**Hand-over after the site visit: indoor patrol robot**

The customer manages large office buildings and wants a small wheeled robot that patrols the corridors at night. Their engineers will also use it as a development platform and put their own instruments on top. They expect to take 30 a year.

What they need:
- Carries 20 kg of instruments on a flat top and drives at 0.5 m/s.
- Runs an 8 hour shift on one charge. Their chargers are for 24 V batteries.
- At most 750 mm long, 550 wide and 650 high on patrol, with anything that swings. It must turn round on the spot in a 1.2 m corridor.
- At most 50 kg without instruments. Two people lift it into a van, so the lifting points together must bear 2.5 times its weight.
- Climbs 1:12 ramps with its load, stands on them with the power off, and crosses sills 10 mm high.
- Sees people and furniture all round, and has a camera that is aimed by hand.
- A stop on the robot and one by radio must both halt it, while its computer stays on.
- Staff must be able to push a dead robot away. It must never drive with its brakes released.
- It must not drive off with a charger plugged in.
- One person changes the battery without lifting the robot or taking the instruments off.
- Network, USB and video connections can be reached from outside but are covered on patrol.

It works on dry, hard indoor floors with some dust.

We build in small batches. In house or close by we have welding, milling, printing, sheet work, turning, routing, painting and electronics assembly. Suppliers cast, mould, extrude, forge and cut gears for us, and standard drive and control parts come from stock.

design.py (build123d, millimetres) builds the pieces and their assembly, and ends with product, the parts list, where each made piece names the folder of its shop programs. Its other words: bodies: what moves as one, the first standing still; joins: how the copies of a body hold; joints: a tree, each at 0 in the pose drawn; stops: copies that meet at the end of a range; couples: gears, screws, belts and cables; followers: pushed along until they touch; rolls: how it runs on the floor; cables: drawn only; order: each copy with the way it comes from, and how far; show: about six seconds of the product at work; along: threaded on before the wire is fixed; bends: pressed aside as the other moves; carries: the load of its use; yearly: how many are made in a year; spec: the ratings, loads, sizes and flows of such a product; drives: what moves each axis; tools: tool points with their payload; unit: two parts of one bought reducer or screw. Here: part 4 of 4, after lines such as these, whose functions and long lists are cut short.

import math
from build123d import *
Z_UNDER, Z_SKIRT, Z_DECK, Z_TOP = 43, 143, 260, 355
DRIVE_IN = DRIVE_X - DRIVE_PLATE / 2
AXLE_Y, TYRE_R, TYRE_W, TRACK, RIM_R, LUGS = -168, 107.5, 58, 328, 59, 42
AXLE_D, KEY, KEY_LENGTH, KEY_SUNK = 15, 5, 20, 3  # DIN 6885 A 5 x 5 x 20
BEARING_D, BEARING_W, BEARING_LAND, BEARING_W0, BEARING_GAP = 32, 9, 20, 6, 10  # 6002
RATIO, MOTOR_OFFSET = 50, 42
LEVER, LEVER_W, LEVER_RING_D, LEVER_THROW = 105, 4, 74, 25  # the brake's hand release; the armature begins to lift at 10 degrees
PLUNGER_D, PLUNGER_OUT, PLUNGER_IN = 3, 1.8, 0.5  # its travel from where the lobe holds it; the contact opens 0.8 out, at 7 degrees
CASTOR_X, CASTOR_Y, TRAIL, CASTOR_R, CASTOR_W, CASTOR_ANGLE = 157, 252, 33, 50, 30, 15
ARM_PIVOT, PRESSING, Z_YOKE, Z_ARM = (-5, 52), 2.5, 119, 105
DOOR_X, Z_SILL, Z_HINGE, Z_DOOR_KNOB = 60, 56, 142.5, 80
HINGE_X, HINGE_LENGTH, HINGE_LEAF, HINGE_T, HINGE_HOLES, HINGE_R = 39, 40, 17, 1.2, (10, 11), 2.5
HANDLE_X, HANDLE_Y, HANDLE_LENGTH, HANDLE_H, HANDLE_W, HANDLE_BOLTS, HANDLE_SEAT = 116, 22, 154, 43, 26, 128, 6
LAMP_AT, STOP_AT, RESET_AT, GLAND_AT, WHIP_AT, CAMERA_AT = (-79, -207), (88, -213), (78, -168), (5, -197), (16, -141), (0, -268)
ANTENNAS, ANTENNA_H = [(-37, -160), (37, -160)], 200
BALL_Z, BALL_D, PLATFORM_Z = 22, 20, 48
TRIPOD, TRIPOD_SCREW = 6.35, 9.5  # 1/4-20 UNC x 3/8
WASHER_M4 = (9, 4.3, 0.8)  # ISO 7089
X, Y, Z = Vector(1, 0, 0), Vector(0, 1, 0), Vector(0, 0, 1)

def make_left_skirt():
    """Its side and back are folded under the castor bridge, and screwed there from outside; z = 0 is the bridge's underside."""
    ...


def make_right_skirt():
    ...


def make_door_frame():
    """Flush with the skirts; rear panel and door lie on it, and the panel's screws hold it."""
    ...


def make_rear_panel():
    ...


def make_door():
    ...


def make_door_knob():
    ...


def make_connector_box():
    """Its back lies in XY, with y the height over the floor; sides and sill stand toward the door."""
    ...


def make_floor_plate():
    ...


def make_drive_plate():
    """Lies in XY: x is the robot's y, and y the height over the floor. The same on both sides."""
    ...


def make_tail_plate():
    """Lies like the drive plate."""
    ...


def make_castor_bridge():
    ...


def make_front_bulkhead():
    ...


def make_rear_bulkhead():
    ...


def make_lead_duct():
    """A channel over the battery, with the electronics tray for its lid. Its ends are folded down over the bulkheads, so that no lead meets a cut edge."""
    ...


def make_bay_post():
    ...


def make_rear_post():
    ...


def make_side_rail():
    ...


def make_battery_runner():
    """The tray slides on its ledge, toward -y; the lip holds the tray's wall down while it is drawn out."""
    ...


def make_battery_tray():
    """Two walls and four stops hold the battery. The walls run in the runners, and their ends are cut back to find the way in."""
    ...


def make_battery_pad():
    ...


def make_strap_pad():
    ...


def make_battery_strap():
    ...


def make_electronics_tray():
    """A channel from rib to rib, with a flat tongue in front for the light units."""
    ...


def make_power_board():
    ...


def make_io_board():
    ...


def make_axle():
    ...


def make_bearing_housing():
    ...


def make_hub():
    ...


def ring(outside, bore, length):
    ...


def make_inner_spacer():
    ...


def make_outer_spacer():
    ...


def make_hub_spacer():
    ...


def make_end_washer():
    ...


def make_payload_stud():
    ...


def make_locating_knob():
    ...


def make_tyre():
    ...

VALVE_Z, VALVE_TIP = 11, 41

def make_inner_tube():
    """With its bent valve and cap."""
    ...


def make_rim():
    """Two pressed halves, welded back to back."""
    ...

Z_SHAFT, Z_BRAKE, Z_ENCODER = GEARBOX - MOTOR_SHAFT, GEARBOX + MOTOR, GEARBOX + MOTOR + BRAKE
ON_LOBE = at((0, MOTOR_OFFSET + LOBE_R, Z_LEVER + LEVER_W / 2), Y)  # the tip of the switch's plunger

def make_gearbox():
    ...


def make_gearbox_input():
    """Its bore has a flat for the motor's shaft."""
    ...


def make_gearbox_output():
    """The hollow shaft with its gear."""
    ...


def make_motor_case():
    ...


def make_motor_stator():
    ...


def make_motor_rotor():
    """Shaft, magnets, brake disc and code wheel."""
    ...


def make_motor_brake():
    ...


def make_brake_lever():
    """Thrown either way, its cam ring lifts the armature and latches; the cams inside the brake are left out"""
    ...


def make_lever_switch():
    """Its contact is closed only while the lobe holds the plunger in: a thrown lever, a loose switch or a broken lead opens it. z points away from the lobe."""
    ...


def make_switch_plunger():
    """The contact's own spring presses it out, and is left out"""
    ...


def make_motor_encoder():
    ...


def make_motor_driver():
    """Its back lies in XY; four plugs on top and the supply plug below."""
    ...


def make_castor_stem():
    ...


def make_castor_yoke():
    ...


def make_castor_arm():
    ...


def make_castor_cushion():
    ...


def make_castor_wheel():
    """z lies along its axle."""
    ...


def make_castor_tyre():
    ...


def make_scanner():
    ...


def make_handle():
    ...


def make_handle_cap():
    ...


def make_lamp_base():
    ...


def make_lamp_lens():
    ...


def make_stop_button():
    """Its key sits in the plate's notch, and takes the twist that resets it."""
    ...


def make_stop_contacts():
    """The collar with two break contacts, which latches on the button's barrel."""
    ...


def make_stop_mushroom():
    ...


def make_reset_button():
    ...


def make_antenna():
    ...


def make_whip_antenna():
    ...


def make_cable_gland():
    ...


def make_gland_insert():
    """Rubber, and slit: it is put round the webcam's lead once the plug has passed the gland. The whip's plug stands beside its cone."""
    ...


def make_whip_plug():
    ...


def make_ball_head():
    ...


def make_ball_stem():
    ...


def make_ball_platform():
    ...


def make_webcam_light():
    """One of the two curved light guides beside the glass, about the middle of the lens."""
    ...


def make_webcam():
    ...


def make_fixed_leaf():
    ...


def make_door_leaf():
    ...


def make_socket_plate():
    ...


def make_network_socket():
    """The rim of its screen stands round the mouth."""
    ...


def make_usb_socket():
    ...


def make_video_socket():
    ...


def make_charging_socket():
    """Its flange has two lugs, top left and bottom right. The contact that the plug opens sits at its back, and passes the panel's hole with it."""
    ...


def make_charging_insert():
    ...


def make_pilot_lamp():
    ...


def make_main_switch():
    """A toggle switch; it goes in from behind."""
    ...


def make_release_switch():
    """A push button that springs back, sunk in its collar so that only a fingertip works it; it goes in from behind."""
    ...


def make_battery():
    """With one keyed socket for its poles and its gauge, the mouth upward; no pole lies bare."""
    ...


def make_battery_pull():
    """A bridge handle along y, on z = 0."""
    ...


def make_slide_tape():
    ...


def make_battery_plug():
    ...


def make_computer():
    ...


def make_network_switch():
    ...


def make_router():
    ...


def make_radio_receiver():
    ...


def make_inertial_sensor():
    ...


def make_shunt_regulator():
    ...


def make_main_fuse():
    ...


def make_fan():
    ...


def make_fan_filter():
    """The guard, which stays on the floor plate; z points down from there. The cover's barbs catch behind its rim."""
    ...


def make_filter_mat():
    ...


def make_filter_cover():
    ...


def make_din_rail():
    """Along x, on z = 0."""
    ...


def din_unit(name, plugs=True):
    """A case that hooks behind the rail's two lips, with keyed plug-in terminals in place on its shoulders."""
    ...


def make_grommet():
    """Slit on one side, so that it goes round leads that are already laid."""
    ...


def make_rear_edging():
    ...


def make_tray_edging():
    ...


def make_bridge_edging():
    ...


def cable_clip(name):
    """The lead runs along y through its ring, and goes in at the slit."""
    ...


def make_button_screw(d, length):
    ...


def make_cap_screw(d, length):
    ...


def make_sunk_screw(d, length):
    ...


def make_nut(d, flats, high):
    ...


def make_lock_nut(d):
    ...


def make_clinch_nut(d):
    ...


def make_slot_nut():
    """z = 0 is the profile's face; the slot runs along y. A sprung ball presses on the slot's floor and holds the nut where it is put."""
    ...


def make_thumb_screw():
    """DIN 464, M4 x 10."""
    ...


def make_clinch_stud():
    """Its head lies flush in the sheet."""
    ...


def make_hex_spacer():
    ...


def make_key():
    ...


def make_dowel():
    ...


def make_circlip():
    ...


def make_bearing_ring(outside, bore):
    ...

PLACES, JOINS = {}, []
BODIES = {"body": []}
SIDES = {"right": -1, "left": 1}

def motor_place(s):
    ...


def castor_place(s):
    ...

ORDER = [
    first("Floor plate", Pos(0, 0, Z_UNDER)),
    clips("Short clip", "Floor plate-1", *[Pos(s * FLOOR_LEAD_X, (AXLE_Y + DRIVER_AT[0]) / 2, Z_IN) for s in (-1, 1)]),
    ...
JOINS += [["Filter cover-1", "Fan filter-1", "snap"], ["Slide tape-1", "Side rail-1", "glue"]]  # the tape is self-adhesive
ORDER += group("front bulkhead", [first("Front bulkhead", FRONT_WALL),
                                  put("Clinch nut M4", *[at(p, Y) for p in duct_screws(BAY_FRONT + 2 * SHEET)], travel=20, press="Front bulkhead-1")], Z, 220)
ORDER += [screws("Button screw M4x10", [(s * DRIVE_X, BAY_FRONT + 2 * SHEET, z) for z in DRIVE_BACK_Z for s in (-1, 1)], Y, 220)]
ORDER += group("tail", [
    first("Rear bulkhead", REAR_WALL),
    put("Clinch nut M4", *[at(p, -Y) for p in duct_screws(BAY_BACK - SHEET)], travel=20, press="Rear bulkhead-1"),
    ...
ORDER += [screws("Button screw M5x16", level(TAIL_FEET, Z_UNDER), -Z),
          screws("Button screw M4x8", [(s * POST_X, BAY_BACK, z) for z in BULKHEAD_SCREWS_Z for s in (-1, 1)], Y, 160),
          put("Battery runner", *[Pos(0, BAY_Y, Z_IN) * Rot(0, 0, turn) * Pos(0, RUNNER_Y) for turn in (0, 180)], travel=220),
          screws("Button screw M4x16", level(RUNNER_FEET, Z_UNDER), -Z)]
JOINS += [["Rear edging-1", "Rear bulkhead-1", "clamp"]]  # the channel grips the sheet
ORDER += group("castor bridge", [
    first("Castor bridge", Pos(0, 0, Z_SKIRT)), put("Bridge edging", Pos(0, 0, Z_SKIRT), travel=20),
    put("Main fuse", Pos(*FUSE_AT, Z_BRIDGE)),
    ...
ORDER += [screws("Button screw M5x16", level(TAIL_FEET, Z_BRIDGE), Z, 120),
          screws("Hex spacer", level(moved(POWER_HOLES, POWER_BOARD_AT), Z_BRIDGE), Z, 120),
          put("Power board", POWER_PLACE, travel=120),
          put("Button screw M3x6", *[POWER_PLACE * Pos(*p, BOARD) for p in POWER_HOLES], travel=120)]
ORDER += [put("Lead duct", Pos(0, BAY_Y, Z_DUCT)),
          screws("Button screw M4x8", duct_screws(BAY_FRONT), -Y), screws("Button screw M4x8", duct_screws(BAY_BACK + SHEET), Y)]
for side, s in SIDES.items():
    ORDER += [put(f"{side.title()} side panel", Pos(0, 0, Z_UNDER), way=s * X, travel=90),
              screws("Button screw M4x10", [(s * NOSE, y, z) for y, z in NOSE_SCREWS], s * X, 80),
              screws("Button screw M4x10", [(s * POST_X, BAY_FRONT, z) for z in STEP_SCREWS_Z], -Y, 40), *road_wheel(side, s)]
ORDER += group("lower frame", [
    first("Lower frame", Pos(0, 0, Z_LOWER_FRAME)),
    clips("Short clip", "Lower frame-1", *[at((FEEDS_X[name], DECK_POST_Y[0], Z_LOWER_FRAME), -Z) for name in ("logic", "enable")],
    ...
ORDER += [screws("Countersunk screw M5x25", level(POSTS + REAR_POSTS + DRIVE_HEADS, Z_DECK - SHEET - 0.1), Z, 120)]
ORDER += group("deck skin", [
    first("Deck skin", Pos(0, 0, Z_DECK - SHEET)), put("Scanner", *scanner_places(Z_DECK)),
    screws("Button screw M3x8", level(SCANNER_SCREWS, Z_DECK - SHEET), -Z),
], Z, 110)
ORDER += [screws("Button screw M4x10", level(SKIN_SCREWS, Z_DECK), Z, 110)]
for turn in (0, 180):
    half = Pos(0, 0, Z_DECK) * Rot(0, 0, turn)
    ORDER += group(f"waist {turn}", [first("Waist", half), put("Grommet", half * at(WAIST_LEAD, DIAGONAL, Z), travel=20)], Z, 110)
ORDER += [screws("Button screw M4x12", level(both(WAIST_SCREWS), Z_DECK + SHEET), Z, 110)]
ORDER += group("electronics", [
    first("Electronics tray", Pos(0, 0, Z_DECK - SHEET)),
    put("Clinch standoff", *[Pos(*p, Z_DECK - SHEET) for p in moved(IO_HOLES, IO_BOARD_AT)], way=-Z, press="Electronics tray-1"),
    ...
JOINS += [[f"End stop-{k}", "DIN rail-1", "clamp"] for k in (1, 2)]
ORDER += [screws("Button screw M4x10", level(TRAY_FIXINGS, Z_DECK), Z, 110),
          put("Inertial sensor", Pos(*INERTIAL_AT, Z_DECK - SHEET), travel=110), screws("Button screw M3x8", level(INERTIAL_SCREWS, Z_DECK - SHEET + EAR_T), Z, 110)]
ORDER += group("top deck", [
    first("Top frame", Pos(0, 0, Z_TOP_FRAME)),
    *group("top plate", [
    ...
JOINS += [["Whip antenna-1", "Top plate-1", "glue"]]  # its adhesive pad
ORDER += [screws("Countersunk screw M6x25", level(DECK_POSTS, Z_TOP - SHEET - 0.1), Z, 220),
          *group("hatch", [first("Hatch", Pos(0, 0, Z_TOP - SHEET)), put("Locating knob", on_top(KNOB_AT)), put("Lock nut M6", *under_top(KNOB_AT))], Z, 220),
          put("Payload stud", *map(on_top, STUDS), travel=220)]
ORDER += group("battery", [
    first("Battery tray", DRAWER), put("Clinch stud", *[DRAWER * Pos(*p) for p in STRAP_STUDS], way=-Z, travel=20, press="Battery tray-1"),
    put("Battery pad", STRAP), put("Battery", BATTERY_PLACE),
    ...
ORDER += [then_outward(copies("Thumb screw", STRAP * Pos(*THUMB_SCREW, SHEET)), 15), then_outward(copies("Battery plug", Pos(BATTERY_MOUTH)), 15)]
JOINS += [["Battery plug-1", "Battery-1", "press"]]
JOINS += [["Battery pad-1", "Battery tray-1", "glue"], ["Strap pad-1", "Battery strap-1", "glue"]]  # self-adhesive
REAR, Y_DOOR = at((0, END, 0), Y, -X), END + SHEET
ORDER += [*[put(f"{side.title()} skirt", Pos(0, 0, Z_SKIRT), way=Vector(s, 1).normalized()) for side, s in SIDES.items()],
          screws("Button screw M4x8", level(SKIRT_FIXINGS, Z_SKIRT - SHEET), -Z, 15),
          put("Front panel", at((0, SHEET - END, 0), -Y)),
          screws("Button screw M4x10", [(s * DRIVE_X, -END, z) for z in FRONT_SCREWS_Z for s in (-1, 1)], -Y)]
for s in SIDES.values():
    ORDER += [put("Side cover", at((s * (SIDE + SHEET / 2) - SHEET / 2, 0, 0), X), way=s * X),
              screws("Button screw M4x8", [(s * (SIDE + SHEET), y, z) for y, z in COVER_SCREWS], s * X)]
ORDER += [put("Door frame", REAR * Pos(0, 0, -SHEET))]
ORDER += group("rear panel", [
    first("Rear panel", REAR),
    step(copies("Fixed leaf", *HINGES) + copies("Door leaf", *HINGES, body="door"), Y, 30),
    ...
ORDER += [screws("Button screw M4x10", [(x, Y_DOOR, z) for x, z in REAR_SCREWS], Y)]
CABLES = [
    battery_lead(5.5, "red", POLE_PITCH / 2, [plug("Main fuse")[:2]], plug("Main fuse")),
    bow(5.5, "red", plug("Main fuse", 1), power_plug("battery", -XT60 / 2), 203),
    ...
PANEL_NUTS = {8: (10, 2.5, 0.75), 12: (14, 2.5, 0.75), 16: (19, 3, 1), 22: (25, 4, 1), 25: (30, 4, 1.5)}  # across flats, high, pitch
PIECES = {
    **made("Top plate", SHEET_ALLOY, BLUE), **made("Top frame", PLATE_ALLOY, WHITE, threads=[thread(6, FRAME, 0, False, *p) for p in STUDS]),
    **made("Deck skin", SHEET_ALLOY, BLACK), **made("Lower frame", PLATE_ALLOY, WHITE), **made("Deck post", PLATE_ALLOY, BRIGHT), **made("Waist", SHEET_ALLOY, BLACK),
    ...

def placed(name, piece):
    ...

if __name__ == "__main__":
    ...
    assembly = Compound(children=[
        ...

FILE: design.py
        *placed("Left skirt", make_left_skirt()),  # Left skirt
        *placed("Right skirt", make_right_skirt()),  # Right skirt
        *placed("Rear panel", make_rear_panel()),  # Rear panel
        *placed("Door frame", make_door_frame()),  # Door frame
        *placed("Door", make_door()),  # Door
        *placed("Door knob", make_door_knob()),  # Door knob
        *placed("Connector box", make_connector_box()),  # Connector box
        *placed("Floor plate", make_floor_plate()),  # Floor plate
        *placed("Drive plate", make_drive_plate()),  # Drive plate
        *placed("Tail plate", make_tail_plate()),  # Tail plate
        *placed("Castor bridge", make_castor_bridge()),  # Castor bridge
        *placed("Front bulkhead", make_front_bulkhead()),  # Front bulkhead
        *placed("Rear bulkhead", make_rear_bulkhead()),  # Rear bulkhead
        *placed("Lead duct", make_lead_duct()),  # Lead duct
        *placed("Bay post", make_bay_post()),  # Bay post
        *placed("Rear post", make_rear_post()),  # Rear post
        *placed("Side rail", make_side_rail()),  # Side rail
        *placed("Battery runner", make_battery_runner()),  # Battery runner
        *placed("Battery tray", make_battery_tray()),  # Battery tray
        *placed("Battery strap", make_battery_strap()),  # Battery strap
        *placed("Battery pad", make_battery_pad()),  # Battery pad
        *placed("Strap pad", make_strap_pad()),  # Strap pad
        *placed("Electronics tray", make_electronics_tray()),  # Electronics tray
        *placed("Power board", make_power_board()),  # Power board
        *placed("IO board", make_io_board()),  # IO board
        *placed("Axle", make_axle()),  # Axle
        *placed("Bearing housing", make_bearing_housing()),  # Bearing housing
        *placed("Hub", make_hub()),  # Hub
        *placed("Inner spacer", make_inner_spacer()),  # Inner spacer
        *placed("Outer spacer", make_outer_spacer()),  # Outer spacer
        *placed("Hub spacer", make_hub_spacer()),  # Hub spacer
        *placed("End washer", make_end_washer()),  # End washer
        *placed("Payload stud", make_payload_stud()),  # Payload stud
        *placed("Locating knob", make_locating_knob()),  # Locating knob
        *placed("Tyre", make_tyre()),  # Tyre
        *placed("Inner tube", make_inner_tube()),  # Inner tube
        *placed("Rim", make_rim()),  # Rim
        *placed("Gearbox", make_gearbox()),  # Gearbox
        *placed("Gearbox output", make_gearbox_output()),  # Gearbox output
        *placed("Gearbox input", make_gearbox_input()),  # Gearbox input
        *placed("Motor case", make_motor_case()),  # Motor case
        *placed("Motor stator", make_motor_stator()),  # Motor stator
        *placed("Motor rotor", make_motor_rotor()),  # Motor rotor
        *placed("Motor brake", make_motor_brake()),  # Motor brake
        *placed("Brake lever", make_brake_lever()),  # Brake lever
        *placed("Lever switch", make_lever_switch()),  # Lever switch
        *placed("Switch plunger", make_switch_plunger()),  # Switch plunger
        *placed("Motor encoder", make_motor_encoder()),  # Motor encoder
        *placed("Motor driver", make_motor_driver()),  # Motor driver
        *placed("Castor stem", make_castor_stem()),  # Castor stem
        *placed("Castor yoke", make_castor_yoke()),  # Castor yoke
        *placed("Castor arm", make_castor_arm()),  # Castor arm
        *placed("Castor cushion", make_castor_cushion()),  # Castor cushion
        *placed("Castor wheel", make_castor_wheel()),  # Castor wheel
        *placed("Castor tyre", make_castor_tyre()),  # Castor tyre
        *placed("Scanner", make_scanner()),  # Scanner
        *placed("Handle", make_handle()),  # Handle
        *placed("Handle cap", make_handle_cap()),  # Handle cap
        *placed("Lamp base", make_lamp_base()),  # Lamp base
        *placed("Lamp lens", make_lamp_lens()),  # Lamp lens
        *placed("Stop button", make_stop_button()),  # Stop button
        *placed("Stop mushroom", make_stop_mushroom()),  # Stop mushroom
        *placed("Stop contacts", make_stop_contacts()),  # Stop contacts
        *placed("Reset button", make_reset_button()),  # Reset button
        *placed("Antenna", make_antenna()),  # Antenna
        *placed("Antenna nut", make_nut(TRIPOD, 8, 2)),  # Antenna nut
        *placed("Whip antenna", make_whip_antenna()),  # Whip antenna
        *placed("Cable gland", make_cable_gland()),  # Cable gland
        *placed("Gland insert", make_gland_insert()),  # Gland insert
        *placed("Whip plug", make_whip_plug()),  # Whip plug
        *placed("Ball head", make_ball_head()),  # Ball head
        *placed("Ball stem", make_ball_stem()),  # Ball stem
        *placed("Ball platform", make_ball_platform()),  # Ball platform
        *placed("Tripod screw", make_cap_screw(TRIPOD, TRIPOD_SCREW)),  # Tripod screw
        *placed("Webcam", make_webcam()),  # Webcam
        *placed("Webcam light", make_webcam_light()),  # Webcam light
        *placed("Fixed leaf", make_fixed_leaf()),  # Fixed leaf
        *placed("Door leaf", make_door_leaf()),  # Door leaf
        *placed("Network socket", make_network_socket()),  # Network socket
        *placed("USB socket", make_usb_socket()),  # USB socket
        *placed("Socket plate", make_socket_plate()),  # Socket plate
        *placed("Video socket", make_video_socket()),  # Video socket
        *placed("Charging socket", make_charging_socket()),  # Charging socket
        *placed("Charging insert", make_charging_insert()),  # Charging insert
        *placed("Pilot lamp", make_pilot_lamp()),  # Pilot lamp
        *placed("Main switch", make_main_switch()),  # Main switch
        *placed("Release switch", make_release_switch()),  # Release switch
        *placed("Battery", make_battery()),  # Battery
        *placed("Battery plug", make_battery_plug()),  # Battery plug
        *placed("Battery pull", make_battery_pull()),  # Battery pull
        *placed("Slide tape", make_slide_tape()),  # Slide tape
        *placed("Computer", make_computer()),  # Computer
        *placed("Network switch", make_network_switch()),  # Network switch
        *placed("Router", make_router()),  # Router
        *placed("Radio receiver", make_radio_receiver()),  # Radio receiver
        *placed("Inertial sensor", make_inertial_sensor()),  # Inertial sensor
        *placed("Shunt regulator", make_shunt_regulator()),  # Shunt regulator
        *placed("Main fuse", make_main_fuse()),  # Main fuse
        *placed("Fan", make_fan()),  # Fan
        *placed("Fan filter", make_fan_filter()),  # Fan filter
        *placed("Filter mat", make_filter_mat()),  # Filter mat
        *placed("Filter cover", make_filter_cover()),  # Filter cover
        *placed("DIN rail", make_din_rail()),  # DIN rail
        *placed("End stop", din_unit("End stop", plugs=False)),  # End stop
        *placed("Converter 12 V", din_unit("Converter 12 V")),  # Converter 12 V
        *placed("Converter 5 V", din_unit("Converter 5 V")),  # Converter 5 V
        *placed("Terminal block", din_unit("Terminal block")),  # Terminal block
        *placed("Safety relay", din_unit("Safety relay")),  # Safety relay
        *placed("Tray edging", make_tray_edging()),  # Tray edging
        *placed("Rear edging", make_rear_edging()),  # Rear edging
        *placed("Bridge edging", make_bridge_edging()),  # Bridge edging
        *placed("Short clip", cable_clip("Short clip")),  # Short clip
        *placed("Middle clip", cable_clip("Middle clip")),  # Middle clip
        *placed("Tall clip", cable_clip("Tall clip")),  # Tall clip
        *placed("Grommet", make_grommet()),  # Grommet
        *placed("Slot nut", make_slot_nut()),  # Slot nut
        *placed("Thumb screw", make_thumb_screw()),  # Thumb screw
        *placed("Hex spacer", make_hex_spacer()),  # Hex spacer
        *placed("Key", make_key()),  # Key
        *placed("Circlip", make_circlip()),  # Circlip
        *placed("Panel nut M8", make_nut(8, *PANEL_NUTS[8][:2])),  # Panel nut M8
        *placed("Panel nut M12", make_nut(12, *PANEL_NUTS[12][:2])),  # Panel nut M12
        *placed("Panel nut M16", make_nut(16, *PANEL_NUTS[16][:2])),  # Panel nut M16
        *placed("Panel nut M22", make_nut(22, *PANEL_NUTS[22][:2])),  # Panel nut M22
        *placed("Panel nut M25", make_nut(25, *PANEL_NUTS[25][:2])),  # Panel nut M25
        *placed("Bearing outer ring", make_bearing_ring(BEARING_D, 20.6)),  # Bearing outer ring
        *placed("Bearing inner ring", make_bearing_ring(20.4, AXLE_D)),  # Bearing inner ring
        *placed("Dowel", make_dowel()),  # Dowel
        *placed("Clinch standoff", ring(4.2, 3, 10)),  # Clinch standoff
        *placed("Clinch stud", make_clinch_stud()),  # Clinch stud
        *placed("Washer M4", ring(*WASHER_M4)),  # Washer M4
        *placed("Washer M12", ring(24, 13, 2.5)),  # Washer M12
        *placed("Lock nut M3", make_lock_nut(3)),  # Lock nut M3
        *placed("Lock nut M4", make_lock_nut(4)),  # Lock nut M4
        *placed("Lock nut M6", make_lock_nut(6)),  # Lock nut M6
        *placed("Lock nut M12", make_lock_nut(12)),  # Lock nut M12
        *placed("Clinch nut M3", make_clinch_nut(3)),  # Clinch nut M3
        *placed("Clinch nut M4", make_clinch_nut(4)),  # Clinch nut M4
        *placed("Countersunk screw M4x40", make_sunk_screw(4, 40)),  # Countersunk screw M4x40
        *placed("Button screw M4x16", make_button_screw(4, 16)),  # Button screw M4x16
        *placed("Cap screw M4x6", make_cap_screw(4, 6)),  # Cap screw M4x6
        *placed("Button screw M3x10", make_button_screw(3, 10)),  # Button screw M3x10
        *placed("Cap screw M5x14", make_cap_screw(5, 14)),  # Cap screw M5x14
        *placed("Button screw M6x16", make_button_screw(6, 16)),  # Button screw M6x16
        *placed("Cap screw M6x45", make_cap_screw(6, 45)),  # Cap screw M6x45
        *placed("Cap screw M4x35", make_cap_screw(4, 35)),  # Cap screw M4x35
        *placed("Button screw M5x16", make_button_screw(5, 16)),  # Button screw M5x16
        *placed("Button screw M4x10", make_button_screw(4, 10)),  # Button screw M4x10
        *placed("Button screw M4x6", make_button_screw(4, 6)),  # Button screw M4x6
        *placed("Button screw M3x8", make_button_screw(3, 8)),  # Button screw M3x8
        *placed("Button screw M3x16", make_button_screw(3, 16)),  # Button screw M3x16
        *placed("Button screw M4x8", make_button_screw(4, 8)),  # Button screw M4x8
        *placed("Button screw M3x12", make_button_screw(3, 12)),  # Button screw M3x12
        *placed("Countersunk screw M5x16", make_sunk_screw(5, 16)),  # Countersunk screw M5x16
        *placed("Button screw M3x6", make_button_screw(3, 6)),  # Button screw M3x6
        *placed("Button screw M6x12", make_button_screw(6, 12)),  # Button screw M6x12
        *placed("Countersunk screw M6x25", make_sunk_screw(6, 25)),  # Countersunk screw M6x25
        *placed("Countersunk screw M5x25", make_sunk_screw(5, 25)),  # Countersunk screw M5x25
        *placed("Button screw M4x12", make_button_screw(4, 12)),  # Button screw M4x12
        *placed("Cap screw M6x20", make_cap_screw(6, 20)),  # Cap screw M6x20
    ])


def hinge(name, on, point, axis, **more):
    return {"name": name, "type": "hinge", "on": on, "moves": name, "at": list(point), "axis": list(axis), **more}


def castors(angle):
    return {f"{side} castor fork": angle for side in SIDES}


JOINTS = [{"name": "camera", "type": "ball", "on": "body", "moves": "camera", "at": [*CAMERA_AT, Z_TOP + BALL_Z], "axis": [0, 0, 1],
           "range": {"tilt": [-30, 30], "lean": [-30, 30], "turn": [-180, 180]}, "holds_by": ["Ball head-1", "Ball stem-1"]},
          hinge("door", "body", (0, Y_DOOR + HINGE_R, Z_HINGE), X, range=[0, 175], holds_by=["Fixed leaf-1", "Door leaf-1"])]
for k, (side, s) in enumerate(SIDES.items(), 1):
    JOINTS += [hinge(f"{side} wheel", "body", (s * TRACK / 2, AXLE_Y, TYRE_R), X), hinge(f"{side} rotor", "body", (s * DRIVE_IN / 2, AXLE_Y, TYRE_R + MOTOR_OFFSET), X),
               hinge(f"{side} brake lever", "body", (s * (DRIVE_IN - Z_BRAKE), AXLE_Y, TYRE_R + MOTOR_OFFSET), X, range=[-LEVER_THROW, LEVER_THROW], holds_by=[f"Motor brake-{k}", f"Brake lever-{k}"]),
               {**hinge(f"{side} switch plunger", "body", (motor_place(s) * ON_LOBE).position, Z, range=[-PLUNGER_OUT, PLUNGER_IN]), "type": "slide"},
               hinge(f"{side} castor fork", "body", (s * CASTOR_X, CASTOR_Y, Z_YOKE), Z),
               hinge(f"{side} castor arm", f"{side} castor fork", (castor_place(s) * Pos(0, *ARM_PIVOT)).position, Plane(castor_place(s)).x_dir, range=[0, 4], holds_by="load"),
               hinge(f"{side} castor wheel", f"{side} castor arm", (castor_place(s) * Pos(0, TRAIL, CASTOR_R)).position, Plane(castor_place(s)).x_dir)]

product = {
    "name": "Indoor patrol robot",
    "yearly": 30,
    "pieces": PIECES,
    "bodies": BODIES,
    "joins": JOINS,
    "joints": JOINTS,
    "stops": [{"joint": "door", "at": 0, "between": ["Door-1", "Door frame-1"]},
              *[{"joint": f"{side} brake lever", "at": way * LEVER_THROW, "between": [f"Brake lever-{k}", f"Motor brake-{k}"]} for k, side in enumerate(SIDES, 1) for way in (-1, 1)]],
    "followers": [{"joint": f"{side} switch plunger", "between": [f"Switch plunger-{k}", f"Brake lever-{k}"], "toward": -1} for k, side in enumerate(SIDES, 1)],
    "bends": [[f"Castor cushion-{k}", f"Castor arm-{k}"] for k in (1, 2)],
    "couples": [{"follows": f"{side} rotor", "drive": f"{side} wheel", "ratio": RATIO, "between": [f"Gearbox input-{k}", f"Gearbox output-{k}"], "unit": True} for k, side in enumerate(SIDES, 1)],
    # 0.19 N m x 50 x 0.85 at each wheel; 266 degrees a second are 0.5 m/s
    "drives": [{"joint": f"{side} wheel", "by": [f"Motor case-{k}", f"Motor rotor-{k}"], "rated": 8, "peak": 16, "speed": 266, "brake": True} for k, side in enumerate(SIDES, 1)],
    "rolls": {"along": [0, -1, 0], "wheels": [[f"{side} {joint}", f"{tyre}-{k}"] for joint, tyre in (("wheel", "Tyre"), ("castor wheel", "Castor tyre")) for k, side in enumerate(SIDES, 1)]},
    "tools": [{"on": "Hatch-1", "at": [0, HANDLE_Y, Z_TOP], "payload_kg": 20}],
    "carries": [{"on": ["Hatch-1"], "newtons": 200}],
    "cables": CABLES,
    "order": ORDER,
    "show": [{"light": True, "seconds": 0.3}, {"move": {"roll": 800, **castors(-CASTOR_ANGLE)}, "seconds": 1.8},
             {"move": {"camera.turn": 60, "camera.tilt": 20}, "seconds": 0.7}, {"move": {"camera.turn": 0, "camera.tilt": 0}, "seconds": 0.6},
             {"move": {"roll": 600, **castors(180 - CASTOR_ANGLE)}, "seconds": 0.8}, {"move": {"roll": 0}, "seconds": 1.3},
             {"move": {"door": 110}, "seconds": 0.5}, {"move": {"door": 0}, "seconds": 0.5}],
    "spec": {"size": [TRACK + 2 * VALVE_TIP, None, Z_TOP + ANTENNA_H], "grams": 45000, "volts": 24, "watts": 115, "run_hours": 8,
             "loads": [{"on": f"Handle-{k}", "newtons": 620, "way": [0, 0, 1], "at": [s * HANDLE_X, HANDLE_Y, Z_TOP + HANDLE_H]} for k, s in enumerate(SIDES.values(), 1)]},
}
